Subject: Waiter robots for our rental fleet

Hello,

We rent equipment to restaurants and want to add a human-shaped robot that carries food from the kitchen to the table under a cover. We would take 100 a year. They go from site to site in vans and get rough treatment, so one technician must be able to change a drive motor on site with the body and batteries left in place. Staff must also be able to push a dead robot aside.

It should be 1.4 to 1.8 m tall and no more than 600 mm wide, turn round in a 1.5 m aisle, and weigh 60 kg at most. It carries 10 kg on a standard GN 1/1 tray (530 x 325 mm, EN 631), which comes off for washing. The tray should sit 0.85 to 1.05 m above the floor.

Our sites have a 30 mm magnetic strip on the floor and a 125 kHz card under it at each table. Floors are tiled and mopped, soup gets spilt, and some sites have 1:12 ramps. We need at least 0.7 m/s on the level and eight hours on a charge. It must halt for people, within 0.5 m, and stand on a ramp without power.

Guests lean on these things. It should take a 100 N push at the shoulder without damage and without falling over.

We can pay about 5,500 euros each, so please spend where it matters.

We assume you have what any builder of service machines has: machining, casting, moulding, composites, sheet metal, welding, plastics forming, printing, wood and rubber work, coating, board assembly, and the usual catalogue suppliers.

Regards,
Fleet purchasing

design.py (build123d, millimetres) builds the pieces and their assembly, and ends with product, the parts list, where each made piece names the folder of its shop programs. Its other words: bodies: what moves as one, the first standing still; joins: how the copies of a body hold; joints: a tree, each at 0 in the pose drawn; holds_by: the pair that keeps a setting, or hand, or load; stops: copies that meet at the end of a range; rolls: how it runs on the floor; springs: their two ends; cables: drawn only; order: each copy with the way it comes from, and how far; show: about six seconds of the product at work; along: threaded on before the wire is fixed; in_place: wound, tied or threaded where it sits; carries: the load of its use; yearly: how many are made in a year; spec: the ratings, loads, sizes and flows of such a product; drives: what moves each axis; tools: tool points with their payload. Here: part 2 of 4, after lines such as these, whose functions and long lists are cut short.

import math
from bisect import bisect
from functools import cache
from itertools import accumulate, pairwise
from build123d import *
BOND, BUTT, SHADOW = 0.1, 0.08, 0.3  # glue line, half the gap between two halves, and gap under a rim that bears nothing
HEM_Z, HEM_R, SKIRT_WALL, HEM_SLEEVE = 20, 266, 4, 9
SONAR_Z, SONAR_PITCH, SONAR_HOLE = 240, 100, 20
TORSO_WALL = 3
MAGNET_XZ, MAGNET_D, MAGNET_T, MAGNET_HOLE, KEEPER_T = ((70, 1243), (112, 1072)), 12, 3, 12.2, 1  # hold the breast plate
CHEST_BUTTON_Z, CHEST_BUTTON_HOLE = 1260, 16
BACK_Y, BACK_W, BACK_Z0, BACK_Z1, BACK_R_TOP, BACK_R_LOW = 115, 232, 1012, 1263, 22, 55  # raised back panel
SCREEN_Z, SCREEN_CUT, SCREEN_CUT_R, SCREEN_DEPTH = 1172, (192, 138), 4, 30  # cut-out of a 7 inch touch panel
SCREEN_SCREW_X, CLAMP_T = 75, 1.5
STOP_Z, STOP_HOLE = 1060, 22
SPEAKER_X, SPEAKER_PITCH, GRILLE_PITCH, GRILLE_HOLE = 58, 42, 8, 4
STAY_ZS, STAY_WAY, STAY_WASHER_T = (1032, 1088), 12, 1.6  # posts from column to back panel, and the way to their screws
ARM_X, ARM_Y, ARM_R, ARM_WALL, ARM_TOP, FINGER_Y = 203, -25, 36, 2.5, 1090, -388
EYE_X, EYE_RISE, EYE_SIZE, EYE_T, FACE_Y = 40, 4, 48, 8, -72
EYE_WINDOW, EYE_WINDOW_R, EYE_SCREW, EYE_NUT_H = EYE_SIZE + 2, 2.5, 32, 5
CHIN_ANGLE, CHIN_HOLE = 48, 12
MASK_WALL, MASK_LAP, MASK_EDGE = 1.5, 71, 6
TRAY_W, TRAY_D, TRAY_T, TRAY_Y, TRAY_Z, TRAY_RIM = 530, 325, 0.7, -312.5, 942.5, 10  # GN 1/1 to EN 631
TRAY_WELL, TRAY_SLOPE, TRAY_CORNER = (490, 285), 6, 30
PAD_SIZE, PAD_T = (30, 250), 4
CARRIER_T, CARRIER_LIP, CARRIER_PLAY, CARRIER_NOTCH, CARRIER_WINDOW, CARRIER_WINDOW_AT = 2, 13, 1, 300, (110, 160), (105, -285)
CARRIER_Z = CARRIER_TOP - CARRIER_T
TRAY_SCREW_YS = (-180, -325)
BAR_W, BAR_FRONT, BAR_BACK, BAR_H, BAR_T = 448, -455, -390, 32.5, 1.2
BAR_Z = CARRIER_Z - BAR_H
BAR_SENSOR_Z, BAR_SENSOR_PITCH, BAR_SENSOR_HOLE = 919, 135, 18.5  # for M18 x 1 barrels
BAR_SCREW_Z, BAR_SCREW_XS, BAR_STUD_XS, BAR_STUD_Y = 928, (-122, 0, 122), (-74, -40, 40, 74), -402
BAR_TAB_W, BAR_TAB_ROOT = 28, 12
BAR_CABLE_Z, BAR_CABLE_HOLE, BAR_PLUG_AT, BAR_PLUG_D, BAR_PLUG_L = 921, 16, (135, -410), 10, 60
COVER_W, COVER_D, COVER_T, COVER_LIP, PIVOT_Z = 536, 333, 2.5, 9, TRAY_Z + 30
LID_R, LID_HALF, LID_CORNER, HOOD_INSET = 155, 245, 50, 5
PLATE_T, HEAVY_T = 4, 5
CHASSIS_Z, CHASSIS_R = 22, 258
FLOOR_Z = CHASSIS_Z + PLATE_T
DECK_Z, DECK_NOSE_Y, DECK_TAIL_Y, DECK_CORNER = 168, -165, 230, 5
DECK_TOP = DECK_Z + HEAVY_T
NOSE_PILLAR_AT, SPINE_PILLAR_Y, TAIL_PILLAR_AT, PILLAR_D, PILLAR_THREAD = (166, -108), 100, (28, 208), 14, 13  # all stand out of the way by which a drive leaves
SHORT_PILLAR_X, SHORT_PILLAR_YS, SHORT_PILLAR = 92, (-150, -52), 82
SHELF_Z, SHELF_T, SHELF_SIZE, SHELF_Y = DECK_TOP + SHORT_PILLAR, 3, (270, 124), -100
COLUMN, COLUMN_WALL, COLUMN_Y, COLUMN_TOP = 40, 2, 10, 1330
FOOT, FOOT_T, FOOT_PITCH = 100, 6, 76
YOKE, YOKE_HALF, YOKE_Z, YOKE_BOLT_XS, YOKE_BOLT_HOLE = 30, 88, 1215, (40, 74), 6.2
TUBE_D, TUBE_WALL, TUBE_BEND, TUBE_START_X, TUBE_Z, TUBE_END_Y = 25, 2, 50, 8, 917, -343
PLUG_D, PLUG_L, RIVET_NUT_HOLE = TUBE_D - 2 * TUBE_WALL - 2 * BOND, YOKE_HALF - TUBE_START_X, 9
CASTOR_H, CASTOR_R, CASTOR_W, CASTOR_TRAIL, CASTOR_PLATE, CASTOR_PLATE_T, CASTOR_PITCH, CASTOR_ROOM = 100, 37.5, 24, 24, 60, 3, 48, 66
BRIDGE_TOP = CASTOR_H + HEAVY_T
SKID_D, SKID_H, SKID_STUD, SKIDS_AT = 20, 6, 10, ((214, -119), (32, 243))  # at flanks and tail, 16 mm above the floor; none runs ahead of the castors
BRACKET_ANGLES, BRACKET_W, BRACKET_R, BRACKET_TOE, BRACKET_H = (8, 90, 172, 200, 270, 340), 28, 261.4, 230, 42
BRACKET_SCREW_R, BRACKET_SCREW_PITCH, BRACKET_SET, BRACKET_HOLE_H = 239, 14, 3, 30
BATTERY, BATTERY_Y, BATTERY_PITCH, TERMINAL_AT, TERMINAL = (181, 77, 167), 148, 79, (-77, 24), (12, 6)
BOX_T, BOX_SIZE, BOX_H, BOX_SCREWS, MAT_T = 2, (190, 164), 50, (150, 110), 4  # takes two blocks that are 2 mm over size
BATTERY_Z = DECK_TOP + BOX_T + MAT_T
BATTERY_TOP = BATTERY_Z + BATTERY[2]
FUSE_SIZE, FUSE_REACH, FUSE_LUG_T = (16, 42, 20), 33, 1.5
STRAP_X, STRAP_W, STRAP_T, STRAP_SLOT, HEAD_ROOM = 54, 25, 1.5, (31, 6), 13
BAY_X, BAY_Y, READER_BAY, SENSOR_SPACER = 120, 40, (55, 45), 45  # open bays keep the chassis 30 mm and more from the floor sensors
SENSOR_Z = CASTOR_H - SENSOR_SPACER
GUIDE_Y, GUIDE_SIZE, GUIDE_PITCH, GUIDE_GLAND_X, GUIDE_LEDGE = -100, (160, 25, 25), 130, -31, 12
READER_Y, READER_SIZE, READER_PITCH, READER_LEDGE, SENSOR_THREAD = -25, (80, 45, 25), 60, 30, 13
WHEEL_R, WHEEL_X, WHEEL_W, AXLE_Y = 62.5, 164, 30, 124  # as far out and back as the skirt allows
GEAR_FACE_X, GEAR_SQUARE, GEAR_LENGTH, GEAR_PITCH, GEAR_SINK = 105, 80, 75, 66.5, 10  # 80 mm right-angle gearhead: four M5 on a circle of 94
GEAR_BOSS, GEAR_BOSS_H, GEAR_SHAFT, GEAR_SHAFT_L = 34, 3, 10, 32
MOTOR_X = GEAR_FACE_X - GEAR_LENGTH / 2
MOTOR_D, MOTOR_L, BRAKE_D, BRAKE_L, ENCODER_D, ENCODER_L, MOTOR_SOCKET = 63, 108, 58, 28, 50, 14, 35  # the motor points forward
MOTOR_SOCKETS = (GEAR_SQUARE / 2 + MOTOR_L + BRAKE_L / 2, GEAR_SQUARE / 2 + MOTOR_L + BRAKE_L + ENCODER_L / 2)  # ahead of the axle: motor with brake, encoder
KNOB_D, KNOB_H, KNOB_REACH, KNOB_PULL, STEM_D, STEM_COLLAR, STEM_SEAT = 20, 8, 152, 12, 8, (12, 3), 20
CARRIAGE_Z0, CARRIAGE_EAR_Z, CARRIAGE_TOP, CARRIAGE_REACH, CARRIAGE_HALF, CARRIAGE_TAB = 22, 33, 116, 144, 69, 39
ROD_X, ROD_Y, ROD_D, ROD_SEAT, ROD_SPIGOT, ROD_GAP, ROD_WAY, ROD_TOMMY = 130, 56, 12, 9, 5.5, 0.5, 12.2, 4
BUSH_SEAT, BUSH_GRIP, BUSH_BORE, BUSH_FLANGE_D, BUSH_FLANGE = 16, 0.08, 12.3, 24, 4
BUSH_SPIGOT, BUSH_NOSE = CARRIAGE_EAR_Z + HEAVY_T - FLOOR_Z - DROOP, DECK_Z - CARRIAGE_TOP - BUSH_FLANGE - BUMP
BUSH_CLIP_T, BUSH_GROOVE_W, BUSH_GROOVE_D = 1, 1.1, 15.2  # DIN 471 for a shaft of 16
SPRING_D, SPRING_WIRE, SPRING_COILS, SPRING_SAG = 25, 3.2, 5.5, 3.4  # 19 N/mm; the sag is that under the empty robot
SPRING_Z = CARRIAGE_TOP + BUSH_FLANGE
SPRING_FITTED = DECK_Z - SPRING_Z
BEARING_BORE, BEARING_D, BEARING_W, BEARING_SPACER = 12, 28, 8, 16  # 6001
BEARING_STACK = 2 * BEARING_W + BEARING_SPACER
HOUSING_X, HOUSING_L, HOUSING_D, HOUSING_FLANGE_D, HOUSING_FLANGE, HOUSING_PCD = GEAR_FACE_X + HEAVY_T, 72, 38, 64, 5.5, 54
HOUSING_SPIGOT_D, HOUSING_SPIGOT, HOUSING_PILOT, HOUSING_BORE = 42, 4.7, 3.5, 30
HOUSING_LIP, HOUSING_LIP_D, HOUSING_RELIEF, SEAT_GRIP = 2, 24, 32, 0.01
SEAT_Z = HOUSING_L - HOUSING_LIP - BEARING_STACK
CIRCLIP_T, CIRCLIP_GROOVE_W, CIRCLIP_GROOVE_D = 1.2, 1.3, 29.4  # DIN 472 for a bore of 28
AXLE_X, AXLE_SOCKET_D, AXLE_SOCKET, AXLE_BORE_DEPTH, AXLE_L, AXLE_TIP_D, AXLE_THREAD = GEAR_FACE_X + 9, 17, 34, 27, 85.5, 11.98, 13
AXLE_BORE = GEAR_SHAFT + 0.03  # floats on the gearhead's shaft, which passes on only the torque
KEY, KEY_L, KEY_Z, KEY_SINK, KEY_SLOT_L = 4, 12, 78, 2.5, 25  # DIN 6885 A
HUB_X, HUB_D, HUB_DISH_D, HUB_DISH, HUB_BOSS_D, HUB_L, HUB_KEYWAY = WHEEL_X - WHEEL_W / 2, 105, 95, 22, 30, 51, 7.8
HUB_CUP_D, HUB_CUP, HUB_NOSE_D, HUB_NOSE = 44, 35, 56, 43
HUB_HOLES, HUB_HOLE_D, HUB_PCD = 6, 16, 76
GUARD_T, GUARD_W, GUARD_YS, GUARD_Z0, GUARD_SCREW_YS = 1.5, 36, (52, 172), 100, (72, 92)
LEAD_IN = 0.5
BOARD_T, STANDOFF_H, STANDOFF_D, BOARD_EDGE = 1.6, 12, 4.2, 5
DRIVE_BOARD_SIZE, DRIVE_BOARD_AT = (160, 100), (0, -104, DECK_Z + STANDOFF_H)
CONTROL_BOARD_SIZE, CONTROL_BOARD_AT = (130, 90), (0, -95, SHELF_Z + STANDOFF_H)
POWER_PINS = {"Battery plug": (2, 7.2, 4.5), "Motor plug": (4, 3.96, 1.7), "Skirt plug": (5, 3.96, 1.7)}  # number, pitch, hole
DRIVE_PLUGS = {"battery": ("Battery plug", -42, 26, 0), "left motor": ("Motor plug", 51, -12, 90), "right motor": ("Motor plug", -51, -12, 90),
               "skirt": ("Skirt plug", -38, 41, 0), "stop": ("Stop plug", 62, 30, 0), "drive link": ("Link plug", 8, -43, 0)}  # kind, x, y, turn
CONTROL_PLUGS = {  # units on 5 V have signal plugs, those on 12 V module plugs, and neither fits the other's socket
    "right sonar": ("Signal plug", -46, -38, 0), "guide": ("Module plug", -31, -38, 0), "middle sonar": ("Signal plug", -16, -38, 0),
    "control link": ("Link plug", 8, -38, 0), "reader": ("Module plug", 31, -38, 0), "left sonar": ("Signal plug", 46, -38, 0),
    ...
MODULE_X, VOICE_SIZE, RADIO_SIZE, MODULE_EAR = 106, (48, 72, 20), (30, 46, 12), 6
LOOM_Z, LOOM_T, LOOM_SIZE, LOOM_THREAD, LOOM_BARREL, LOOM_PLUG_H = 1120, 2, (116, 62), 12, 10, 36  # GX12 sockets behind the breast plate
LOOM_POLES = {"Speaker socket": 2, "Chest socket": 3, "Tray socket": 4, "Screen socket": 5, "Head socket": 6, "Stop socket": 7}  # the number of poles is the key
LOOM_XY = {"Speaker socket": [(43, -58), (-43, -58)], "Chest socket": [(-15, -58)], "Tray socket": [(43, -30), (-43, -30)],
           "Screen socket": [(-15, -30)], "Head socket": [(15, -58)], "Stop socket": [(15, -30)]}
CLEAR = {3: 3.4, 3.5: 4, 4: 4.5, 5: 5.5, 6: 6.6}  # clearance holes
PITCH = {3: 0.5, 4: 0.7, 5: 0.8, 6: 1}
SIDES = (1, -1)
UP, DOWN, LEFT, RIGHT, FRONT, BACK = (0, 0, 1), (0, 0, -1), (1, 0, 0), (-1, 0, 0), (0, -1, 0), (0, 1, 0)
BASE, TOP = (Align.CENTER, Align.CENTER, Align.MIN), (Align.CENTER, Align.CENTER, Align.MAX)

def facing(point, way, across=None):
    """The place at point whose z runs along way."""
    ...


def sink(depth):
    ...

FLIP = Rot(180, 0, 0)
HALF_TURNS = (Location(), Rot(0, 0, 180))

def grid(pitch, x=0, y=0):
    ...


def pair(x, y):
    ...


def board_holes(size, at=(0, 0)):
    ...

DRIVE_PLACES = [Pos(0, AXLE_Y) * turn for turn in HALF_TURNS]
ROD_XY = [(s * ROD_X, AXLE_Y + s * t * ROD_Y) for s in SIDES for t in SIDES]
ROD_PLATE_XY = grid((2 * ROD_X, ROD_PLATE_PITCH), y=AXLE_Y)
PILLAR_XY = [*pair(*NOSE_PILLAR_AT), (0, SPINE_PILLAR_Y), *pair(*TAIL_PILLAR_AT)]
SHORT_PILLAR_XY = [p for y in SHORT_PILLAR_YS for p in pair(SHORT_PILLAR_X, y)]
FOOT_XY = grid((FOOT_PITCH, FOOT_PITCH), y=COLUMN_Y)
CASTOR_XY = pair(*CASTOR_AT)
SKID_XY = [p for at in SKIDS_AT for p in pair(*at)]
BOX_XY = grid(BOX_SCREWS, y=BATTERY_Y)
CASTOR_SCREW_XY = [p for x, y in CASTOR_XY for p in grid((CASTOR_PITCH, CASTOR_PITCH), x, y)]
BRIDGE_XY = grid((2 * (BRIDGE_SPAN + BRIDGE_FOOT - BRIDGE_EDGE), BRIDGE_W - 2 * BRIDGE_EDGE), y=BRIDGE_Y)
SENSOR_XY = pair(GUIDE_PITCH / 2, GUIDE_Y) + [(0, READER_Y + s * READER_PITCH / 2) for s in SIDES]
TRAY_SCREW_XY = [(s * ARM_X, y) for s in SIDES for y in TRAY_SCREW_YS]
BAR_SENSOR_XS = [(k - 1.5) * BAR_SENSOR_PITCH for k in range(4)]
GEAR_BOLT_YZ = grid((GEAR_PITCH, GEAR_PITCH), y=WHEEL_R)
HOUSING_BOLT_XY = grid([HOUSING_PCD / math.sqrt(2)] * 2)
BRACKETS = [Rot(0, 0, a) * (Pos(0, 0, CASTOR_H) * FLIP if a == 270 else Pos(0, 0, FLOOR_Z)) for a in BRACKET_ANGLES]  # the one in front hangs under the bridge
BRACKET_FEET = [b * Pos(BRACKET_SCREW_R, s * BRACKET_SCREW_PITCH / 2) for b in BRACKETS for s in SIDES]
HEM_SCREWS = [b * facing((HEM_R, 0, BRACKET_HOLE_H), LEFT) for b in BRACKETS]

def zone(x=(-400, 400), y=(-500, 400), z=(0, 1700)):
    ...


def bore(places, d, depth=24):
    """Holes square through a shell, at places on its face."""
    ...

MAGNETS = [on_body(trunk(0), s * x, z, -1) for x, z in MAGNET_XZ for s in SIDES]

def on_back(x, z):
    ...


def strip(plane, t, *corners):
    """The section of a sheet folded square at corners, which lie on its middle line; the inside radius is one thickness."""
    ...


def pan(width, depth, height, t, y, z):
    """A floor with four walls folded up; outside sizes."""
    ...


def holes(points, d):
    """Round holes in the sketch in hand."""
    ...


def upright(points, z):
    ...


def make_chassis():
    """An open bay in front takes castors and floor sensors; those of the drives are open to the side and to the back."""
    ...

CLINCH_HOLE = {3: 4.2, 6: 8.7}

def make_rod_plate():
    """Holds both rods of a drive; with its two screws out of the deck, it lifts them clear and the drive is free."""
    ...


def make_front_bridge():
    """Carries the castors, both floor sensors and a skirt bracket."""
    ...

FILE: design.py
def make_skirt_bracket():
    """The slots set it to the skirt."""
    leg = BRACKET_R - PLATE_T / 2
    with BuildPart() as bracket:
        extrude(strip(Plane.XZ, PLATE_T, (BRACKET_TOE, PLATE_T / 2), (leg, PLATE_T / 2), (leg, BRACKET_H)), BRACKET_W / 2, both=True)
        with BuildSketch():
            with Locations(*((BRACKET_SCREW_R, s * BRACKET_SCREW_PITCH / 2) for s in SIDES)):
                SlotCenterToCenter(BRACKET_SET, CLEAR[4])
        extrude(amount=PLATE_T, mode=Mode.SUBTRACT)
        bore([facing((leg, 0, BRACKET_HOLE_H), LEFT)], CLINCH_HOLE[6])
    return bracket.part


def make_carriage():
    """Carries the gearmotor and the wheel, and slides on two rods; drawn about its axle."""
    web, ear, top = GEAR_FACE_X + HEAVY_T / 2, CARRIAGE_EAR_Z + HEAVY_T / 2, CARRIAGE_TOP - HEAVY_T / 2
    with BuildPart() as carriage:
        extrude(strip(Plane.XZ, HEAVY_T, (CARRIAGE_REACH, ear), (web, ear), (web, top), (CARRIAGE_REACH, top)), CARRIAGE_HALF, both=True)
        add(zone(y=(-CARRIAGE_TAB - HEAVY_T, CARRIAGE_TAB + HEAVY_T), z=(0, ear + 2 * HEAVY_T)), mode=Mode.SUBTRACT)
        with BuildSketch(Plane.YZ.offset(GEAR_FACE_X)):
            with Locations((0, (CARRIAGE_Z0 + top - 2 * HEAVY_T) / 2)):
                RectangleRounded(2 * CARRIAGE_TAB, top - 2 * HEAVY_T - CARRIAGE_Z0, 5)
        extrude(amount=HEAVY_T)
        bore([facing((web, s * (CARRIAGE_TAB + HEAVY_T / 2), ear + 2 * HEAVY_T), LEFT) for s in SIDES], HEAVY_T)  # bend reliefs
        bore([facing((web, 0, WHEEL_R), LEFT)], HOUSING_SPIGOT_D + 0.3)
        bore([facing((web, y, z), LEFT) for y, z in GEAR_BOLT_YZ], 5)
        bore([facing((web, y, WHEEL_R + z), LEFT) for y, z in HOUSING_BOLT_XY], 4)
        bore([Pos(ROD_X, s * ROD_Y, z) for s in SIDES for z in (ear, top)], BUSH_SEAT)
    return carriage.part


def make_wheel_guard():
    """A hood over the wheel; its flap ends above the motor, which passes under it when the drive is taken out."""
    leg, top = GUARD_YS[0] + GUARD_T / 2, DECK_TOP + GUARD_T / 2
    with BuildPart() as guard:
        extrude(strip(Plane.YZ, GUARD_T, (leg, GUARD_Z0), (leg, top), (GUARD_YS[1], top)), GUARD_W / 2, both=True)
        bore([Pos(0, y, top) for y in GUARD_SCREW_YS], CLEAR[4])
    return guard.part


def make_battery_box():
    with BuildPart() as box:
        add(pan(*BOX_SIZE, BOX_H, BOX_T, BATTERY_Y, DECK_TOP))
        bore(upright(BOX_XY, DECK_TOP), CLEAR[4])
        bore(upright(PILLAR_XY, DECK_TOP), HEAD_ROOM)  # room for the pillars' screws
    return box.part


def make_battery_mat():
    with BuildPart() as mat:
        with BuildSketch():
            RectangleRounded(*(v - 4 * BOX_T - 1 for v in BOX_SIZE), 4)
            holes([(x, y - BATTERY_Y) for x, y in BOX_XY + PILLAR_XY], HEAD_ROOM + 1)
        extrude(amount=MAT_T)
    return mat.part


TAB_FACE = BAR_FRONT + BAR_T


def make_tray_carrier():
    """Its lips locate the tray, and the face of the sensor bar is screwed to its three tabs"""
    width, depth = (v + 2 * (CARRIER_PLAY + CARRIER_T) for v in TRAY_WELL)
    leg, floor, root = TAB_FACE + CARRIER_T / 2, CARRIER_Z + CARRIER_T / 2, TAB_FACE + BAR_TAB_ROOT
    with BuildPart() as carrier:
        add(pan(width, depth, CARRIER_LIP, CARRIER_T, TRAY_Y, CARRIER_Z))
        add(zone((-CARRIER_NOTCH / 2, CARRIER_NOTCH / 2), (TRAY_Y - depth, root)), mode=Mode.SUBTRACT)
        for x in BAR_SCREW_XS:
            extrude(strip(Plane.YZ.offset(x), CARRIER_T, (leg, BAR_SCREW_Z - 7), (leg, floor), (root, floor)), BAR_TAB_W / 2, both=True)
        with BuildSketch(Plane.XY.offset(CARRIER_Z)):
            with Locations(*pair(*CARRIER_WINDOW_AT)):
                RectangleRounded(*CARRIER_WINDOW, 20)
        extrude(amount=CARRIER_T, mode=Mode.SUBTRACT)
        bore(upright(TRAY_SCREW_XY, CARRIER_Z), CLEAR[6])
        bore([Pos(x, BAR_STUD_Y, CARRIER_Z) for x in BAR_STUD_XS], 5)
        bore([facing((x, leg, BAR_SCREW_Z), FRONT) for x in BAR_SCREW_XS], CLINCH_HOLE[3])
    return carrier.part


def make_tray_pad():
    """Keeps the tray above the carrier's screws"""
    with BuildPart() as pad:
        with BuildSketch():
            RectangleRounded(*PAD_SIZE, 6)
            holes([(0, TRAY_SCREW_YS[1] - TRAY_Y)], 14)
        extrude(amount=PAD_T)
    return pad.part


def make_sensor_bar():
    with BuildPart() as bar:
        add(pan(BAR_W, BAR_BACK - BAR_FRONT, BAR_H, BAR_T, (BAR_FRONT + BAR_BACK) / 2, BAR_Z))
        bore([facing((x, BAR_FRONT, BAR_SENSOR_Z), FRONT) for x in BAR_SENSOR_XS], BAR_SENSOR_HOLE)
        bore([facing((x, BAR_FRONT, BAR_SCREW_Z), FRONT) for x in BAR_SCREW_XS], CLEAR[3])
        bore([facing((s * ARM_X, BAR_BACK, BAR_CABLE_Z), BACK) for s in SIDES], BAR_CABLE_HOLE)
        bore([Pos(x, BAR_STUD_Y, BAR_Z) for x in BAR_STUD_XS], CLEAR[5])
    return bar.part


def make_screen_clamp():
    """Draws the touch panel against the back of the torso"""
    leg, web, wall = SCREEN_CUT[0] / 2 + 3, BACK_Y - SCREEN_DEPTH - CLAMP_T / 2, BACK_Y - TORSO_WALL
    with BuildPart() as clamp:
        extrude(strip(Plane.XY.offset(SCREEN_Z), CLAMP_T, (-leg, wall), (-leg, web), (leg, web), (leg, wall)), 20, both=True)
        bore([facing((s * SCREEN_SCREW_X, web, SCREEN_Z), BACK) for s in SIDES], CLEAR[4])
    return clamp.part


# ================================================================ column and arm frame
def make_column_foot():
    with BuildPart() as foot:
        with BuildSketch(Plane.XY.offset(DECK_TOP)):
            with Locations((0, COLUMN_Y)):
                RectangleRounded(FOOT, FOOT, 10)
                Circle(10, mode=Mode.SUBTRACT)  # drain
            holes(FOOT_XY, CLEAR[6])
        extrude(amount=FOOT_T)
    return foot.part


def square_tube(plane, size, length):
    with BuildPart() as tube:
        with BuildSketch(plane):
            RectangleRounded(size, size, 2 * COLUMN_WALL)
            RectangleRounded(size - 2 * COLUMN_WALL, size - 2 * COLUMN_WALL, COLUMN_WALL, mode=Mode.SUBTRACT)
        extrude(amount=length)
    return tube.part


def make_column():
    with BuildPart() as column:
        add(square_tube(Plane((0, COLUMN_Y, DECK_TOP + FOOT_T)), COLUMN, COLUMN_TOP - DECK_TOP - FOOT_T))
        bore([facing((0, COLUMN_Y + COLUMN / 2, z), BACK) for z in STAY_ZS], CLEAR[6])
        bore([facing((0, COLUMN_Y - COLUMN / 2, z), BACK) for z in STAY_ZS], STAY_WAY)
    return column.part


def make_shoulder_bar():
    with BuildPart() as bar:
        add(square_tube(Plane((-YOKE_HALF, ARM_Y, YOKE_Z), x_dir=BACK, z_dir=LEFT), YOKE, 2 * YOKE_HALF))
        bore([facing((s * x, ARM_Y, YOKE_Z), BACK) for s in SIDES for x in YOKE_BOLT_XS], YOKE_BOLT_HOLE, 2 * YOKE)
    return bar.part


def make_loom_plate():
    """Welded to the column; the leads of torso, head and arms plug into it through the chest window."""
    with BuildPart() as plate:
        with BuildSketch(Plane.XY.offset(LOOM_Z)):
            with Locations((0, COLUMN_Y - (COLUMN + LOOM_SIZE[1]) / 2)):
                RectangleRounded(*LOOM_SIZE, 8)
            holes([p for points in LOOM_XY.values() for p in points], LOOM_THREAD + 0.3)
        extrude(amount=LOOM_T)
    return plate.part


def arm_tube_corners(side):
    return [(side * TUBE_START_X, ARM_Y, YOKE_Z), (side * ARM_X, ARM_Y, YOKE_Z), (side * ARM_X, ARM_Y, TUBE_Z), (side * ARM_X, TUBE_END_Y, TUBE_Z)]


def arm_tube(side):
    corners = arm_tube_corners(side)
    with BuildPart() as tube:
        with BuildLine() as path:
            FilletPolyline(*corners, radius=TUBE_BEND)
        with BuildSketch(Plane(corners[0], z_dir=(side, 0, 0))):
            Circle(TUBE_D / 2)
            Circle(TUBE_D / 2 - TUBE_WALL, mode=Mode.SUBTRACT)
        sweep(path=path.line)
        bore([facing((side * x, ARM_Y, YOKE_Z), BACK) for x in YOKE_BOLT_XS], YOKE_BOLT_HOLE, 2 * TUBE_D)
        bore([Pos(side * ARM_X, y, TUBE_Z + TUBE_D / 2) for y in TRAY_SCREW_YS], RIVET_NUT_HOLE, TUBE_D / 2)
    return tube.part


def make_left_arm_tube():
    return arm_tube(1)


def make_right_arm_tube():
    return arm_tube(-1)


# ================================================================ turned pieces
def turned(*outline):
    """A solid of revolution about z; the outline is (diameter, z)."""
    with BuildPart() as solid:
        with BuildSketch(Plane.XZ):
            with BuildLine():
                Polyline(*((d / 2, z) for d, z in outline), close=True)
            make_face()
        revolve(axis=Axis.Z)
    return solid.part


def drill_point(d):
    return d / 2 / math.tan(math.radians(70))


def tapped_hole(thread, depth):
    """A blind tapped hole that opens at z = 0 and runs down."""
    core, drilled = thread - PITCH[thread], depth + 4 * PITCH[thread]
    return turned((0, 0), (thread, 0), (thread, -depth), (core, -depth), (core, -drilled), (0, -drilled - drill_point(core)))


def post(d, length):
    """A round post, tapped M6 at both ends."""
    with BuildPart() as body:
        Cylinder(d / 2, length, align=BASE)
        chamfer(body.edges().filter_by(GeomType.CIRCLE), LEAD_IN)
        with Locations(Pos(0, 0, length), FLIP):
            add(tapped_hole(6, PILLAR_THREAD), mode=Mode.SUBTRACT)
    return body.part


ROD_L, ROD_SPIGOT_D = DECK_TOP - FLOOR_Z - ROD_GAP, ROD_SEAT - 0.04
ROD_END_LINE = [(ROD_SPIGOT_D - 2, -ROD_SPIGOT), (ROD_SPIGOT_D, 1 - ROD_SPIGOT), (ROD_SPIGOT_D, 0), (ROD_D - 2 * LEAD_IN, 0), (ROD_D, LEAD_IN)]
ROD_HOLE = facing((ROD_D / 2, 0, ROD_L / 2), LEFT)


def make_guide_rod():
    """Hangs from the rod plate, with its spigot in a reamed hole of the chassis; a bar through the cross hole holds it while its screw is turned."""
    with BuildPart() as rod:
        add(turned((0, -ROD_SPIGOT), *ROD_END_LINE, (ROD_D, ROD_L - LEAD_IN), (ROD_D - 2 * LEAD_IN, ROD_L), (0, ROD_L)))
        with Locations((0, 0, ROD_L)):
            add(tapped_hole(6, PILLAR_THREAD), mode=Mode.SUBTRACT)
        bore([ROD_HOLE], ROD_TOMMY, 3 * ROD_D)
    return rod.part


def make_long_pillar():
    return post(PILLAR_D, DECK_Z - FLOOR_Z)


def make_short_pillar():
    return post(PILLAR_D, SHORT_PILLAR)


PLUG_LINE = [(PLUG_D - 2 * LEAD_IN, PLUG_L), (PLUG_D, PLUG_L - LEAD_IN), (PLUG_D, LEAD_IN), (PLUG_D - 2 * LEAD_IN, 0)]
PLUG_HOLES = [facing((PLUG_D / 2, 0, x - TUBE_START_X), LEFT) for x in YOKE_BOLT_XS]


def make_arm_plug():
    """Fills the arm tube, so that its two bolts clamp through solid metal."""
    with BuildPart() as plug:
        add(turned((0, PLUG_L), *PLUG_LINE, (0, 0)))
        bore(PLUG_HOLES, YOKE_BOLT_HOLE, 3 * PLUG_D)
    return plug.part


BUSH_NOSE_LINE = [(BUSH_SEAT - 2 * LEAD_IN, BUSH_FLANGE + BUSH_NOSE), (BUSH_SEAT, BUSH_FLANGE + BUSH_NOSE - LEAD_IN), (BUSH_SEAT, BUSH_FLANGE), (BUSH_FLANGE_D, BUSH_FLANGE), (BUSH_FLANGE_D, 0)]
BUSH_GROOVE_Z = -HEAVY_T - 0.2
BUSH_SPIGOT_LINE = [(BUSH_SEAT - 2 * LEAD_IN, -BUSH_SPIGOT), (BUSH_SEAT + BUSH_GRIP, LEAD_IN - BUSH_SPIGOT), (BUSH_SEAT + BUSH_GRIP, 0)]


def make_bush():
    """The nose guides the spring and ends the bump, the spigot ends the droop; a circlip keeps it in the carriage."""
    with BuildPart() as bush:
        mouth, nose = BUSH_BORE + 2 * LEAD_IN, BUSH_FLANGE + BUSH_NOSE
        add(turned((BUSH_BORE, nose - LEAD_IN), (mouth, nose), *BUSH_NOSE_LINE, *BUSH_SPIGOT_LINE[::-1], (mouth, -BUSH_SPIGOT), (BUSH_BORE, LEAD_IN - BUSH_SPIGOT)))
        with Locations((0, 0, BUSH_GROOVE_Z - BUSH_GROOVE_W)):
            add(make_ring(BUSH_GROOVE_D, BUSH_FLANGE_D, BUSH_GROOVE_W), mode=Mode.SUBTRACT)
    return bush.part


def make_spring():
    """A coil with closed ends that presses with 64 N; drawn as a tube of its fitted length"""
    with BuildPart() as spring:
        with BuildSketch():
            Circle(SPRING_D / 2)
            Circle(SPRING_D / 2 - SPRING_WIRE, mode=Mode.SUBTRACT)
        extrude(amount=SPRING_FITTED)
    return spring.part


SEAT_D, PILOT_D = BEARING_D - SEAT_GRIP, GEAR_BOSS + 0.03
HOUSING_OUTSIDE = [(HOUSING_D - 2, HOUSING_L), (HOUSING_D, HOUSING_L - 1), (HOUSING_D, HOUSING_FLANGE), (HOUSING_FLANGE_D, HOUSING_FLANGE), (HOUSING_FLANGE_D, 0)]
HOUSING_SPIGOT_LINE = [(HOUSING_SPIGOT_D - 2 * LEAD_IN, -HOUSING_SPIGOT), (HOUSING_SPIGOT_D, LEAD_IN - HOUSING_SPIGOT), (HOUSING_SPIGOT_D, 0)]
HOUSING_INSIDE = [(PILOT_D + 2 * LEAD_IN, -HOUSING_SPIGOT), (PILOT_D, LEAD_IN - HOUSING_SPIGOT), (PILOT_D, HOUSING_PILOT - HOUSING_SPIGOT),
                  (HOUSING_BORE, HOUSING_PILOT - HOUSING_SPIGOT), (HOUSING_BORE, HOUSING_RELIEF), (SEAT_D, HOUSING_RELIEF + 2), (SEAT_D, HOUSING_L - HOUSING_LIP),
                  (HOUSING_LIP_D, HOUSING_L - HOUSING_LIP), (HOUSING_LIP_D, HOUSING_L)]


def make_bearing_housing():
    """Its spigot reaches through the carriage to centre on the gearhead's boss; two 6001 bearings sit between a lip and a circlip."""
    with BuildPart() as housing:
        add(turned(*HOUSING_OUTSIDE, *HOUSING_SPIGOT_LINE[::-1], *HOUSING_INSIDE))
        with Locations((0, 0, SEAT_Z)):
            Cylinder(CIRCLIP_GROOVE_D / 2, CIRCLIP_GROOVE_W, align=TOP, mode=Mode.SUBTRACT)
        bore(upright(HOUSING_BOLT_XY, 0), CLEAR[4])
    return housing.part


JOURNAL_D, JOURNAL_END = BEARING_BORE + SEAT_GRIP, AXLE_SOCKET + BEARING_STACK
AXLE_LINE = [(AXLE_TIP_D - 2 * LEAD_IN, AXLE_L), (AXLE_TIP_D, AXLE_L - LEAD_IN), (AXLE_TIP_D, JOURNAL_END + 1), (JOURNAL_D, JOURNAL_END),
             (JOURNAL_D, AXLE_SOCKET), (AXLE_SOCKET_D, AXLE_SOCKET)]


def make_stub_axle():
    """The slotted socket takes the gearhead's keyed shaft; the far end takes the wheel."""
    with BuildPart() as axle:
        add(turned((0, AXLE_L), *AXLE_LINE, (AXLE_SOCKET_D, 0), (AXLE_BORE + 2 * LEAD_IN, 0), (AXLE_BORE, LEAD_IN), (AXLE_BORE, AXLE_BORE_DEPTH), (0, AXLE_BORE_DEPTH + drill_point(AXLE_BORE))))
        with Locations((0, 0, AXLE_L)):
            add(tapped_hole(5, AXLE_THREAD), mode=Mode.SUBTRACT)
        with BuildSketch(Plane.YZ.offset(BEARING_BORE / 2 - KEY_SINK)):
            with Locations((0, KEY_Z)):
                SlotOverall(KEY_L, KEY, rotation=90)
            SlotOverall(2 * KEY_SLOT_L, KEY, rotation=90)
        extrude(amount=AXLE_SOCKET_D, mode=Mode.SUBTRACT)
    return axle.part


HUB_RIM_LINE = [(HUB_D - 2, 0), (HUB_D, 1), (HUB_D, WHEEL_W)]
HUB_DISH_LINE = [(HUB_DISH_D + 2, 0), (HUB_DISH_D, 1), (HUB_DISH_D, HUB_DISH), (HUB_CUP_D, HUB_DISH), (HUB_CUP_D, HUB_CUP)]
HUB_BOSS_LINE = [(HUB_BOSS_D - 2, HUB_L), (HUB_BOSS_D, HUB_L - 1), (HUB_BOSS_D, HUB_NOSE), (HUB_NOSE_D - 2, HUB_NOSE), (HUB_NOSE_D, HUB_NOSE - 1), (HUB_NOSE_D, WHEEL_W)]


def make_wheel_hub():
    """Dished, so that the tread runs midway between the bearings, and stepped to clear the skirt."""
    with BuildPart() as hub:
        add(turned(*HUB_RIM_LINE, *HUB_BOSS_LINE[::-1], (BEARING_BORE + 2 * LEAD_IN, HUB_L), (BEARING_BORE, HUB_L - LEAD_IN), (BEARING_BORE, HUB_CUP), *HUB_DISH_LINE[::-1]))
        with BuildSketch():
            Rectangle(HUB_KEYWAY, KEY, align=(Align.MIN, Align.CENTER))
            with PolarLocations(HUB_PCD / 2, HUB_HOLES):
                Circle(HUB_HOLE_D / 2)
        extrude(amount=HUB_L, mode=Mode.SUBTRACT)
    return hub.part


# ================================================================ boards
def board(size, plugs):
    with BuildPart() as blank:
        with BuildSketch():
            Rectangle(*size)
            holes(board_holes(size), 3.2)
            for kind, x, y, turn in plugs.values():
                if kind in POWER_PINS:
                    pins, pitch, d = POWER_PINS[kind]
                    holes([Pos(x, y) * Rot(0, 0, turn) * Pos((k - (pins - 1) / 2) * pitch, 0) for k in range(pins)], d)
        extrude(amount=BOARD_T)
    return blank.part


def make_drive_board():
    return board(DRIVE_BOARD_SIZE, DRIVE_PLUGS)


def make_control_board():
    return board(CONTROL_BOARD_SIZE, CONTROL_PLUGS)


# ================================================================ standard parts
BUTTON_HEADS = {3: (5.7, 1.65, 2), 4: (7.6, 2.2, 2.5), 5: (9.5, 2.75, 3), 6: (10.5, 3.3, 4)}  # across, high, key
CAP_HEADS = {4: (7, 4, 3), 5: (8.5, 5, 4), 6: (10, 6, 5)}


def hexagon(flats, z0, z1):
    with BuildPart() as prism:
        with BuildSketch(Plane.XY.offset(z0)):
            RegularPolygon(flats / 2, 6, major_radius=False)
        extrude(amount=z1 - z0)
    return prism.part


def make_screw(standard, d, length):
    with BuildPart() as screw:
        if standard == "ISO7380":
            across, high, key = BUTTON_HEADS[d]
            head = [(across, 0.15 * high), (0.88 * across, 0.45 * high), (0.68 * across, 0.8 * high), (0.48 * across, high)]
        else:
            across, high, key = CAP_HEADS[d]
            head = [(across, 0.9 * high), (0.9 * across, high)]
        add(turned((0, -length), (0.8 * d, -length), (d, 0.1 * d - length), (d, 0), (across, 0), *head, (0, high)))
        add(hexagon(key, 0.45 * high, high), mode=Mode.SUBTRACT)
    return screw.part


def make_tapping_screw():
    with BuildPart() as screw:
        add(turned((0, -16), (0.7, -16), (3.5, -13.2), (3.5, 0), (6.6, 0), (6.6, 1.7), (4.5, 2.9), (0, 2.9)))
        with BuildSketch(Plane.XY.offset(2.9)):
            Rectangle(3.6, 0.8)
            Rectangle(0.8, 3.6)
        extrude(amount=-1.5, mode=Mode.SUBTRACT)
    return screw.part


def make_ring(bore_d, d, length):
    return turned((bore_d, 0), (d, 0), (d, length), (bore_d, length))


def make_nut(thread, flats, high):
    with BuildPart() as nut:
        add(hexagon(flats, 0, high))
        Cylinder(thread / 2, high, align=BASE, mode=Mode.SUBTRACT)
    return nut.part


def make_clinch_nut(thread, d, high):
    return turned((thread, -0.9), (CLINCH_HOLE[thread], -0.9), (CLINCH_HOLE[thread], 0), (d, 0), (d, high), (thread, high))


def make_stud():
    return turned((0, 0), (5, 0), (5, 59.4), (3.8, 60), (0, 60))


def make_rivet_nut():
    return turned((6, -12), (RIVET_NUT_HOLE, -12), (RIVET_NUT_HOLE, 0), (13, 0), (13, 1), (6, 1))


def make_bonding_nut(thread, flange, high):
    return turned((thread, 0), (flange, 0), (flange, 1.2), (thread + 3, 1.2), (thread + 3, high), (thread, high))


def make_skid():
    """A nylon glide on an M6 stud; it keeps the hem off the floor when the robot is shoved off its wheels."""
    return turned((0, -SKID_H), (SKID_D - 10, -SKID_H), (SKID_D, 4 - SKID_H), (SKID_D, 0), (6, 0), (6, SKID_STUD - 0.6), (4.8, SKID_STUD), (0, SKID_STUD))


def make_grommet(hole, sheet):
    way = hole - 4
    return turned((way, -1.5), (hole + 4, -1.5), (hole + 4, 0), (hole, 0), (hole, sheet), (hole + 4, sheet), (hole + 4, sheet + 1.5), (way, sheet + 1.5))


def make_circlip():
    with BuildPart() as clip:
        with BuildSketch():
            Circle(CIRCLIP_GROOVE_D / 2 - 0.05)
            Circle(HOUSING_LIP_D / 2, mode=Mode.SUBTRACT)
            Rectangle(BEARING_D, 6, align=(Align.MIN, Align.CENTER), mode=Mode.SUBTRACT)
        extrude(amount=CIRCLIP_T)
    return clip.part


def make_bush_clip():
    with BuildPart() as clip:
        with BuildSketch():
            Circle(BUSH_GROOVE_D / 2 + 2.2)
            with Locations(*pair(2.8, BUSH_GROOVE_D / 2 + 1.6)):  # lugs for the pliers
                Circle(1.9)
                Circle(0.85, mode=Mode.SUBTRACT)
            Circle(BUSH_GROOVE_D / 2, mode=Mode.SUBTRACT)
            Rectangle(1.4, BUSH_SEAT, align=(Align.CENTER, Align.MIN), mode=Mode.SUBTRACT)
        extrude(amount=BUSH_CLIP_T)
    return clip.part


def make_magnet():
    with BuildPart() as magnet:
        Cylinder(MAGNET_D / 2, MAGNET_T, align=BASE)
        chamfer(magnet.edges().filter_by(GeomType.CIRCLE), 0.15)
    return magnet.part

def make_terminal_boot():
    """Made 3% under the terminal, which stretches it."""
    d, high = 0.97 * TERMINAL[0], TERMINAL[1]
    return turned((d, 0), (d + 3, 0), (d + 3, high + 2), (8, high + 8), (5, high + 8), (d, high + 1))


def make_key():
    with BuildPart() as key:
        with BuildSketch(Plane.YZ):
            SlotOverall(KEY_L, KEY, rotation=90)
        extrude(amount=KEY)
    return key.part


def make_cable_tie():
    with BuildPart() as tie:
        with BuildSketch():
            RectangleRounded(COLUMN + 14, COLUMN + 2, 4)
            RectangleRounded(COLUMN + 12, COLUMN, 3, mode=Mode.SUBTRACT)
        extrude(amount=4.8)
    return tie.part


def make_battery_strap():
    """Runs round both batteries, their box and the deck."""
    box, block = BOX_SIZE[1] / 2 + 0.1, (BATTERY_PITCH + BATTERY[1]) / 2
    side = [(box, DECK_Z), (box, DECK_TOP + BOX_H), (block, DECK_TOP + BOX_H + 20), (block, BATTERY_TOP)]
    with BuildPart() as strap:
        with BuildSketch(Plane.YZ):
            inside = Polygon(*side, *((-y, z) for y, z in side[::-1]), align=None)
            offset(amount=STRAP_T, kind=Kind.INTERSECTION)
            add(inside, mode=Mode.SUBTRACT)
        extrude(amount=STRAP_W / 2, both=True)
    return strap.part


def make_hem_sleeve():
    """Takes the screw's force past the plastic of the skirt."""
    return turned((6.2, BRACKET_R - HEM_R), (HEM_SLEEVE, BRACKET_R - HEM_R), (HEM_SLEEVE, 0), (15, 0), (15, 1), (6.2, 1))


# ================================================================ bought units
def make_gearmotor():
    """Right-angle gearhead behind the mounting face; motor, spring brake and encoder cap along y. Turned over, it serves the other side."""
    with BuildPart() as unit:
        Box(GEAR_SQUARE, GEAR_SQUARE, GEAR_LENGTH, align=TOP)
        fillet(unit.edges().filter_by(Axis.Z), 6)
        with Locations(facing((0, GEAR_SQUARE / 2, -GEAR_LENGTH / 2), BACK)):
            for d, length in zip((MOTOR_D, BRAKE_D, ENCODER_D), accumulate((MOTOR_L, BRAKE_L, ENCODER_L))):
                Cylinder(d / 2, length, align=BASE)
        with Locations(*((0, y, -GEAR_LENGTH / 2) for y in MOTOR_SOCKETS)):
            Box(14, 10, MOTOR_SOCKET, align=BASE)
        Cylinder(GEAR_BOSS / 2, GEAR_BOSS_H, align=BASE)
        bolts = upright(grid((GEAR_PITCH, GEAR_PITCH)), -GEAR_LENGTH)
        bore(bolts, CLEAR[5], 3 * GEAR_LENGTH)
        bore(bolts, 10, 2 * GEAR_SINK)
        bore([Location()], GEAR_SHAFT + 0.05, 40)
        with Locations(facing((0, -STEM_SEAT, -GEAR_LENGTH / 2), FRONT)):  # room for the freewheel's stem
            Cylinder(STEM_COLLAR[0] / 2 + 0.05, STEM_COLLAR[1] + KNOB_PULL, align=BASE, mode=Mode.SUBTRACT)
            Cylinder(STEM_D / 2 + 0.03, GEAR_SQUARE, align=BASE, mode=Mode.SUBTRACT)
    return unit.part


def make_freewheel_knob():
    """Pulled out to its detent, it parts the gearhead's dog clutch, so that the wheel rolls with the brake set and no current; the clutch isn't drawn"""
    collar, neck = STEM_SEAT + STEM_COLLAR[1], KNOB_REACH - KNOB_H
    with BuildPart() as knob:
        add(turned((0, STEM_SEAT), (STEM_COLLAR[0], STEM_SEAT), (STEM_COLLAR[0], collar), (STEM_D, collar), (STEM_D, neck), (KNOB_D, neck), (KNOB_D, KNOB_REACH), (0, KNOB_REACH)))
        fillet(knob.edges().filter_by(GeomType.CIRCLE).group_by(SortBy.RADIUS)[-1], 2.5)
    return knob.part


def make_gearmotor_shaft():
    d = GEAR_SHAFT - 0.02
    with BuildPart() as shaft:
        add(turned((0, -20), (d, -20), (d, GEAR_SHAFT_L - LEAD_IN), (d - 1, GEAR_SHAFT_L), (0, GEAR_SHAFT_L)))
        with BuildSketch(Plane.YZ):
            with Locations((0, GEAR_SHAFT_L - 11)):
                SlotOverall(18, KEY - 0.03, rotation=90)
        extrude(amount=GEAR_SHAFT / 2 + 1.5)
    return shaft.part


def make_tyre():
    with BuildPart() as tyre:
        add(make_ring(HUB_D + 0.1, 2 * WHEEL_R, WHEEL_W))
        fillet(tyre.edges().filter_by(GeomType.CIRCLE).group_by(SortBy.RADIUS)[-1], 5)
    return tyre.part


def make_castor_plate():
    with BuildPart() as plate:
        with BuildSketch(Plane.XY.offset(CASTOR_H)):
            RectangleRounded(CASTOR_PLATE, CASTOR_PLATE, 5)
            holes(grid((CASTOR_PITCH, CASTOR_PITCH)), CLEAR[6])
        extrude(amount=-CASTOR_PLATE_T)
        with Locations((0, 0, CASTOR_H)):  # race and kingpin
            add(turned((0, -18), (18, -18), (18, -16), (10, -16), (10, -10), (44, -10), (44, -1), (0, -1)))
    return plate.part


def make_castor_fork():
    with BuildPart() as fork:
        with BuildSketch(Plane.YZ) as cheek:
            Polygon((-16, CASTOR_H - 12), (16, CASTOR_H - 12), (CASTOR_TRAIL + 11, CASTOR_R - 10), (CASTOR_TRAIL - 11, CASTOR_R - 10), align=None)
            fillet(cheek.vertices().group_by(Axis.Y)[0], 7)
        extrude(amount=CASTOR_W / 2 + 3, both=True)
        Box(CASTOR_W + 0.4, 100, CASTOR_H, align=BASE, mode=Mode.SUBTRACT)
        with Locations((0, 0, CASTOR_H - 10)):
            add(turned((10.1, -5.9), (47, -5.9), (47, 0), (10.1, 0)))
        with Locations(facing((0, CASTOR_TRAIL, CASTOR_R), LEFT)):
            Cylinder(4, CASTOR_W + 10)
    return fork.part


def make_castor_wheel():
    with BuildPart() as wheel:
        with BuildSketch():
            Circle(CASTOR_R)
            Circle(4.03, mode=Mode.SUBTRACT)
        extrude(amount=CASTOR_W / 2, both=True)
        fillet(wheel.edges().filter_by(GeomType.CIRCLE).group_by(SortBy.RADIUS)[-1], 6)
    return wheel.part


def make_battery():
    with BuildPart() as battery:
        Box(*BATTERY, align=BASE)
        fillet(battery.edges(), 3)
        with Locations(*((TERMINAL_AT[0], s * TERMINAL_AT[1], BATTERY[2]) for s in SIDES)):
            Cylinder(TERMINAL[0] / 2, TERMINAL[1], align=BASE)
        bore([Pos(TERMINAL_AT[0], s * TERMINAL_AT[1], BATTERY[2] + TERMINAL[1]) for s in SIDES], 5, 20)
    return battery.part


def make_fuse_holder():
    """Bolts straight onto the plus terminal, so that no lead is without a fuse."""
    with BuildPart() as holder:
        with Locations((0, FUSE_SIZE[1] / 2 - FUSE_REACH)):
            Box(*FUSE_SIZE, align=BASE)
        fillet(holder.edges().filter_by(Axis.Z), 3)
        with Locations((0, 0, FUSE_LUG_T)):
            Cylinder(6, FUSE_SIZE[2], align=BASE, mode=Mode.SUBTRACT)
        bore([Location()], CLEAR[5])
    return holder.part


def make_bar_plug():
    """A mated M8 cable coupling in its self-adhesive clip."""
    with BuildPart() as plug:
        Box(20, 14, 4, align=BASE)
        with Locations(facing((0, 0, BAR_PLUG_D / 2 + 1), LEFT)):
            Cylinder(BAR_PLUG_D / 2, BAR_PLUG_L)
    return plug.part


def make_floor_sensor(size, pitch, gland_x):
    """Hangs under z = 0 by two M4 screws."""
    with BuildPart() as sensor:
        Box(*size, align=TOP)
        fillet(sensor.edges().filter_by(Axis.Z), 3)
        with Locations((gland_x, 0)):
            Cylinder(5, 10, align=BASE)
        bore(upright(pair(pitch / 2, 0), 0), 4, 2 * SENSOR_THREAD)
    return sensor.part


def make_module(size):
    with BuildPart() as module:
        Box(*size, align=BASE)
        fillet(module.edges().filter_by(Axis.Z), 3)
        with BuildSketch():
            SlotCenterToCenter(size[1] + 2 * MODULE_EAR, 10, rotation=90)
            holes([(0, s * (size[1] / 2 + MODULE_EAR)) for s in SIDES], CLEAR[3])
        extrude(amount=3)
    return module.part


def make_plug(length, width, high):
    """A board socket with the keyed plug of its lead."""
    with BuildPart() as plug:
        Box(length, width, 0.7 * high, align=BASE)
        Box(length - 1.6, width - 1.6, high, align=BASE)
        with Locations((0, 0.8 - width / 2)):
            Box(2, 1.6, high, align=BASE)
    return plug.part


def make_fitting(thread, length, head_d, head_h, lens_d, lens_h):
    """A panel fitting: bezel and domed lens or knob above z = 0, threaded barrel and one tag below."""
    with BuildPart() as fitting:
        Cylinder(lens_d / 2, lens_h, align=BASE)
        fillet(fitting.edges().sort_by(Axis.Z)[-1], min(lens_d / 2 - 2, lens_h - head_h - 0.2))
        add(turned((0, -length), (thread, -length), (thread, 0), (head_d, 0), (head_d, head_h - 0.6), (head_d - 1.2, head_h), (0, head_h)))
        with Locations((0, 0, -length)):
            Box(6, 4, 4, align=TOP)
    return fitting.part


def make_stop_button():
    with BuildPart() as button:
        with Locations((0, 0, 16)):
            Cylinder(20, 12, align=BASE)
        fillet(button.edges().sort_by(Axis.Z)[-1], 7)
        add(make_fitting(STOP_HOLE, 36, 30, 6, 18, 20))
    return button.part


EYE_BOARD = MASK_WALL + BOND / 2 + EYE_NUT_H


def make_eye():
    """The matrix stands on a board with two ears; z = 0 is the face of the mask."""
    with BuildPart() as eye:
        with Locations((0, 0, -EYE_BOARD)):
            Box(EYE_SIZE, EYE_SIZE, EYE_BOARD + EYE_T, align=BASE)
            Box(EYE_SIZE, 2 * EYE_SCREW + 10, BOARD_T, align=TOP)
            Box(12, 6, 9, align=TOP)  # socket
        with BuildSketch(Plane.XY.offset(EYE_T)):
            with GridLocations(EYE_SIZE / 8, EYE_SIZE / 8, 8, 8):
                Circle(2.4)
        extrude(amount=-0.4, mode=Mode.SUBTRACT)
        bore([Pos(0, s * EYE_SCREW) for s in SIDES], CLEAR[3])
    return eye.part


def make_screen():
    """The foam gasket under its bezel, which takes up the tolerance of the wall, is not drawn"""
    with BuildPart() as screen:
        with BuildSketch():
            RectangleRounded(204, 145, 6)
        extrude(amount=6)
        with Locations((0, 0, 6)):
            Box(155, 87, 1.5, align=TOP, mode=Mode.SUBTRACT)
        with BuildSketch():
            RectangleRounded(*(v - 1 for v in SCREEN_CUT), SCREEN_CUT_R + 1)
        extrude(amount=-SCREEN_DEPTH)
        bore(upright(pair(SCREEN_SCREW_X, 0), -SCREEN_DEPTH), 4, 20)
    return screen.part


def make_speaker():
    with BuildPart() as speaker:
        with BuildSketch():
            RectangleRounded(SPEAKER_PITCH + 8, SPEAKER_PITCH + 8, 4)
            holes(grid((SPEAKER_PITCH, SPEAKER_PITCH)), 3)
        extrude(amount=5)
        add(turned((0, 5), (46, 5), (28, 14), (32, 14), (32, 22), (0, 22)))
        add(turned((0, 0), (44, 0), (14, 9), (0, 6)), mode=Mode.SUBTRACT)
    return speaker.part


def make_tray():
    """A seamless, deep-drawn tray without holes; it lifts off the carrier to be washed."""
    with BuildPart() as tray:
        with BuildSketch(Plane.XY.offset(TRAY_RIM)):
            RectangleRounded(TRAY_W, TRAY_D, TRAY_CORNER / 2)
        extrude(amount=-TRAY_T)
        for wall, mode in ((0, Mode.ADD), (TRAY_T, Mode.SUBTRACT)):
            for z, inset in ((wall, TRAY_SLOPE + wall), (TRAY_RIM, wall)):
                with BuildSketch(Plane.XY.offset(z)):
                    RectangleRounded(*(v - 2 * inset for v in TRAY_WELL), TRAY_CORNER - inset)
            loft(ruled=True, mode=mode)
    return tray.part


def roll_top(inset, start, end):
    """The shell of the cover between two angles from the front, about the pivots."""
    with BuildPart() as shell:
        with BuildSketch(Plane.XY.rotated((180 - start, 0, 0))):
            for grow, mode in ((0, Mode.ADD), (-COVER_T, Mode.SUBTRACT)):
                RectangleRounded(2 * (LID_HALF - inset + grow), 2 * (LID_R - inset + grow), LID_CORNER - inset + grow, mode=mode)
            Rectangle(COVER_W, LID_R + 1, align=(Align.CENTER, Align.MAX), mode=Mode.SUBTRACT)
        revolve(axis=Axis((0, 0, 0), RIGHT), revolution_arc=end - start)
    return shell.part


def make_cover_hood():
    """Rim, coaming and rear half of the roll-top cover, about its pivots."""
    rim = TRAY_Z + TRAY_RIM - PIVOT_Z
    with BuildPart() as hood:
        with BuildSketch(Plane.XY.offset(rim + COVER_T)):
            RectangleRounded(COVER_W, COVER_D, 6)
        extrude(amount=-COVER_T - COVER_LIP)
        with Locations((0, 0, rim)):
            Box(TRAY_W + 1, TRAY_D + 1, COVER_LIP, align=TOP, mode=Mode.SUBTRACT)
        with BuildSketch():
            RectangleRounded(2 * LID_HALF, 2 * LID_R, LID_CORNER)
        extrude(amount=rim)
        with BuildSketch():
            RectangleRounded(*(2 * (v - HOOD_INSET - COVER_T) for v in (LID_HALF, LID_R)), LID_CORNER - HOOD_INSET - COVER_T)
        extrude(amount=rim, mode=Mode.SUBTRACT)
        add(roll_top(HOOD_INSET, 86, 180))
        for s in SIDES:
            with Locations(facing((s * (LID_HALF - HOOD_INSET - COVER_T), 0, 0), (s, 0, 0))):
                Cylinder(17, 40, align=BASE, mode=Mode.SUBTRACT)
                Cylinder(19, COVER_T + 2, align=BASE)
                Cylinder(5, 24, align=BASE)
    return hood.part


def make_cover_lid():
    with BuildPart() as lid:
        add(roll_top(0, 0, 90))
        with BuildSketch(Plane.XY.offset(4)):  # grip
            with Locations((0, -LID_R - 3)):
                RectangleRounded(100, 10, 4)
        extrude(amount=5)
        for s in SIDES:
            with Locations(facing((s * (LID_HALF - COVER_T), 0, 0), (s, 0, 0))):
                add(turned((0, 0), (32, 0), (32, 19), (28, 22), (0, 22)))
                Cylinder(5.1, 20, align=BASE, mode=Mode.SUBTRACT)
    return lid.part


# ================================================================ where the copies stand
def on_axle(x, drive):
    """The place at x on a wheel's axis, with z outward and x up."""
    return drive * facing((x, 0, WHEEL_R), LEFT, UP)


def plug_places(kind):
    return [Pos(at) * Pos(x, y, BOARD_T) * Rot(0, 0, turn) for at, plugs in ((DRIVE_BOARD_AT, DRIVE_PLUGS), (CONTROL_BOARD_AT, CONTROL_PLUGS))
            for name, x, y, turn in plugs.values() if name == kind]


def nut_behind(place, wall):
    return place * sink(wall) * FLIP


def under(points, z):
    return [place * FLIP for place in upright(points, z)]


CASTORS = upright(CASTOR_XY, 0)
BUSHES = [Pos(x, y, z) for x, y in ROD_XY for z in (CARRIAGE_TOP, CARRIAGE_EAR_Z + HEAVY_T)]
BATTERIES = [Pos(0, BATTERY_Y - s * BATTERY_PITCH / 2, BATTERY_Z) for s in SIDES]
TERMINALS = [b * Pos(TERMINAL_AT[0], -s * TERMINAL_AT[1], BATTERY[2] + TERMINAL[1]) for b in BATTERIES for s in SIDES]  # from the front: plus, minus, plus, minus
BAR_PLUGS = upright(pair(*BAR_PLUG_AT), BAR_Z + BAR_T)
KEEPERS = [nut_behind(place, BOND / 2) for place in MAGNETS]
BAR_SENSORS = [facing((x, BAR_FRONT, BAR_SENSOR_Z), FRONT, LEFT) for x in BAR_SENSOR_XS]
BOARD_SCREWS = [Pos(x, y, at[2]) for size, at in ((DRIVE_BOARD_SIZE, DRIVE_BOARD_AT), (CONTROL_BOARD_SIZE, CONTROL_BOARD_AT)) for x, y in board_holes(size, at)]
SPEAKERS = [nut_behind(on_back(s * SPEAKER_X, STOP_Z), TORSO_WALL) for s in SIDES]
YOKE_BOLTS = [facing((s * x, ARM_Y - YOKE / 2, YOKE_Z), FRONT, UP) for s in SIDES for x in YOKE_BOLT_XS]
TRAY_SPACER = CARRIER_Z - TUBE_Z - TUBE_D / 2 - 1
FITTINGS = {  # thread, its length, bezel across and high, lens or knob across and high
    "Sonar": (SONAR_HOLE, 20, 25, 4, 16, 6), "Tray sensor": (18, 22, 24, 3, 17, 4), "Chin lamp": (CHIN_HOLE, 9, 20, 2, 15, 6),
    "Chest button": (CHEST_BUTTON_HOLE, 22, 21, 2, 15, 5), "Main switch": (19, 28, 24, 3, 18, 8), "Charge socket": (16, 16, 19, 2, 15, 8),
    **dict.fromkeys(LOOM_POLES, (LOOM_THREAD, LOOM_BARREL, 15, 2, 14, LOOM_PLUG_H))}
PANEL_NUTS = {"Sonar nut": (20, 23, 3), "Tray sensor nut": (18, 22, 4), "Chin nut": (12, 14, 2.5), "Chest nut": (16, 19, 3), "Power nut": (16, 19, 3),
              "Switch nut": (19, 22, 3), "Stop nut": (22, 27, 5), "Loom nut": (LOOM_THREAD, 15, 3)}  # thread, across flats, high
SCREWS = {  # standard, thread, length; those of chassis, drives, column and tray go in with medium threadlocker
    "Post screw": ("ISO7380", 6, 14), "Bridge screw": ("ISO4762", 4, 10), "Castor screw": ("ISO7380", 6, 8), "Bracket screw": ("ISO7380", 4, 8),
    "Box screw": ("ISO7380", 4, 6), "Guard screw": ("ISO7380", 4, 6), "Terminal screw": ("ISO7380", 5, 8), "Sensor screw": ("ISO4762", 4, 60),
    "Gearmotor screw": ("ISO4762", 5, 70), "Housing screw": ("ISO4762", 4, 10), "Wheel screw": ("ISO7380", 5, 12), "Board screw": ("ISO7380", 3, 6),
    "Module screw": ("ISO7380", 3, 6), "Foot screw": ("ISO4762", 6, 16), "Hem screw": ("ISO7380", 6, 14), "Hatch screw": ("ISO7380", 4, 12),
    "Stay bolt": ("ISO4762", 6, 12), "Arm bolt": ("ISO4762", 6, 40), "Tray screw": ("ISO7380", 6, 20), "Bar screw": ("ISO7380", 3, 6),
    "Speaker screw": ("ISO7380", 3, 8), "Screen screw": ("ISO7380", 4, 10), "Eye screw": ("ISO7380", 3, 6), "Seam screw": ("ISO7380", 4, 16),
    "Rod plate screw": ("ISO7380", 6, 10)}


def copies(piece, places):
    return [place * piece for place in places]


def screws(name, places):
    return copies(make_screw(*SCREWS[name]), places)


def fittings(name, places):
    return copies(make_fitting(*FITTINGS[name]), places)


def panel_nuts(name, places, wall):
    return copies(make_nut(*PANEL_NUTS[name]), [nut_behind(place, wall) for place in places])


def on_axles(piece, *xs):
    return copies(piece, [on_axle(x, drive) for drive in DRIVE_PLACES for x in xs])


if __name__ == "__main__":
    bearing_xs = [HOUSING_X + SEAT_Z + k * (BEARING_W + BEARING_SPACER) for k in (1, 0)]
    stays = [facing((0, COLUMN_Y + COLUMN / 2, z), BACK) for z in STAY_ZS]
    arms = [Pos(s * ARM_X, 0) for s in SIDES]
    bar_floor = [(x, BAR_STUD_Y) for x in BAR_STUD_XS]
    bar_screws = [facing((x, BAR_FRONT, BAR_SCREW_Z), FRONT) for x in BAR_SCREW_XS]
    tapping_screw = make_tapping_screw()
    assembly = Compound(children=[
        Location() * make_chassis(),  # Chassis-1
        Location() * make_front_bridge(),  # Front bridge-1
        *screws("Bridge screw", upright(BRIDGE_XY, FLOOR_Z + HEAVY_T)),  # Bridge screw
        *copies(make_castor_plate(), CASTORS),  # Castor plate
        *copies(make_castor_fork(), CASTORS),  # Castor fork
        *copies(make_castor_wheel(), [c * facing((0, CASTOR_TRAIL, CASTOR_R), LEFT) for c in CASTORS]),  # Castor wheel
        *screws("Castor screw", under(CASTOR_SCREW_XY, CASTOR_H - CASTOR_PLATE_T)),  # Castor screw
        *copies(make_skid(), upright(SKID_XY, CHASSIS_Z)),  # Skid
        *copies(make_skirt_bracket(), BRACKETS),  # Skirt bracket
        *copies(make_clinch_nut(6, 11, 4), [nut_behind(p, HEM_R - BRACKET_R + PLATE_T) for p in HEM_SCREWS]),  # Bracket nut
        *screws("Bracket screw", [p * Pos(0, 0, PLATE_T) for p in BRACKET_FEET]),  # Bracket screw
        *copies(make_guide_rod(), upright(ROD_XY, FLOOR_Z + ROD_GAP)),  # Guide rod
        *copies(make_rod_plate(), upright(pair(ROD_X, AXLE_Y), DECK_TOP)),  # Rod plate
        *screws("Rod plate screw", upright(ROD_PLATE_XY, DECK_TOP + PLATE_T)),  # Rod plate screw
        *copies(make_long_pillar(), upright(PILLAR_XY, FLOOR_Z)),  # Long pillar
        *copies(make_short_pillar(), upright(SHORT_PILLAR_XY, DECK_TOP) + stays),  # Short pillar
        *screws("Post screw", under(PILLAR_XY, CHASSIS_Z) + upright(PILLAR_XY, DECK_TOP) + under(SHORT_PILLAR_XY, DECK_Z)),  # Post screw
        *screws("Post screw", upright(SHORT_PILLAR_XY, SHELF_Z + SHELF_T) + [on_back(0, z) * Pos(0, 0, STAY_WASHER_T) for z in STAY_ZS]),  # Post screw
        *screws("Post screw", upright(ROD_XY, DECK_TOP + PLATE_T)),  # Post screw
        *copies(make_ring(6.4, 18, STAY_WASHER_T), [on_back(0, z) for z in STAY_ZS]),  # Stay washer
        *copies(make_ring(4.3, 12, SENSOR_SPACER), upright(SENSOR_XY, SENSOR_Z)),  # Sensor spacer
        Pos(0, GUIDE_Y, SENSOR_Z) * make_floor_sensor(GUIDE_SIZE, GUIDE_PITCH, GUIDE_GLAND_X),  # Guide sensor-1
        Pos(0, READER_Y, SENSOR_Z) * Rot(0, 0, 90) * make_floor_sensor(READER_SIZE, READER_PITCH, 0),  # Card reader-1
        *screws("Sensor screw", upright(SENSOR_XY, BRIDGE_TOP)),  # Sensor screw
        Location() * make_battery_box(),  # Battery box-1
        *screws("Box screw", upright(BOX_XY, DECK_TOP + BOX_T)),  # Box screw
        Pos(0, BATTERY_Y, DECK_TOP + BOX_T) * make_battery_mat(),  # Battery mat-1
        *copies(make_battery(), BATTERIES),  # Battery
        TERMINALS[0] * make_fuse_holder(),  # Fuse holder-1
        *screws("Terminal screw", [TERMINALS[0] * Pos(0, 0, FUSE_LUG_T)]),  # Terminal screw
        *copies(make_terminal_boot(), [place * sink(TERMINAL[1]) for place in TERMINALS[1:]]),  # Terminal boot
        *copies(make_battery_strap(), upright(pair(STRAP_X, BATTERY_Y), 0)),  # Battery strap

        *copies(make_carriage(), DRIVE_PLACES),  # Carriage
        *copies(make_bush(), BUSHES),  # Bush
        *copies(make_bush_clip(), [place * Pos(0, 0, BUSH_GROOVE_Z - BUSH_CLIP_T) for place in BUSHES]),  # Bush clip
        *copies(make_spring(), upright(ROD_XY, SPRING_Z)),  # Spring
        *copies(make_gearmotor(), [on_axle(GEAR_FACE_X, drive) * turn for drive, turn in zip(DRIVE_PLACES, HALF_TURNS)]),  # Gearmotor
        *copies(make_freewheel_knob(), [facing((s * MOTOR_X, AXLE_Y, WHEEL_R), BACK) for s in SIDES]),  # Freewheel knob
        *on_axles(make_gearmotor_shaft(), GEAR_FACE_X),  # Gearmotor shaft
        *screws("Gearmotor screw", [drive * facing((GEAR_FACE_X - GEAR_LENGTH + GEAR_SINK, y, z), RIGHT) for drive in DRIVE_PLACES for y, z in GEAR_BOLT_YZ]),  # Gearmotor screw
        *on_axles(make_bearing_housing(), HOUSING_X),  # Bearing housing
        *screws("Housing screw", [on_axle(HOUSING_X + HOUSING_FLANGE, drive) * Pos(p) for drive in DRIVE_PLACES for p in HOUSING_BOLT_XY]),  # Housing screw
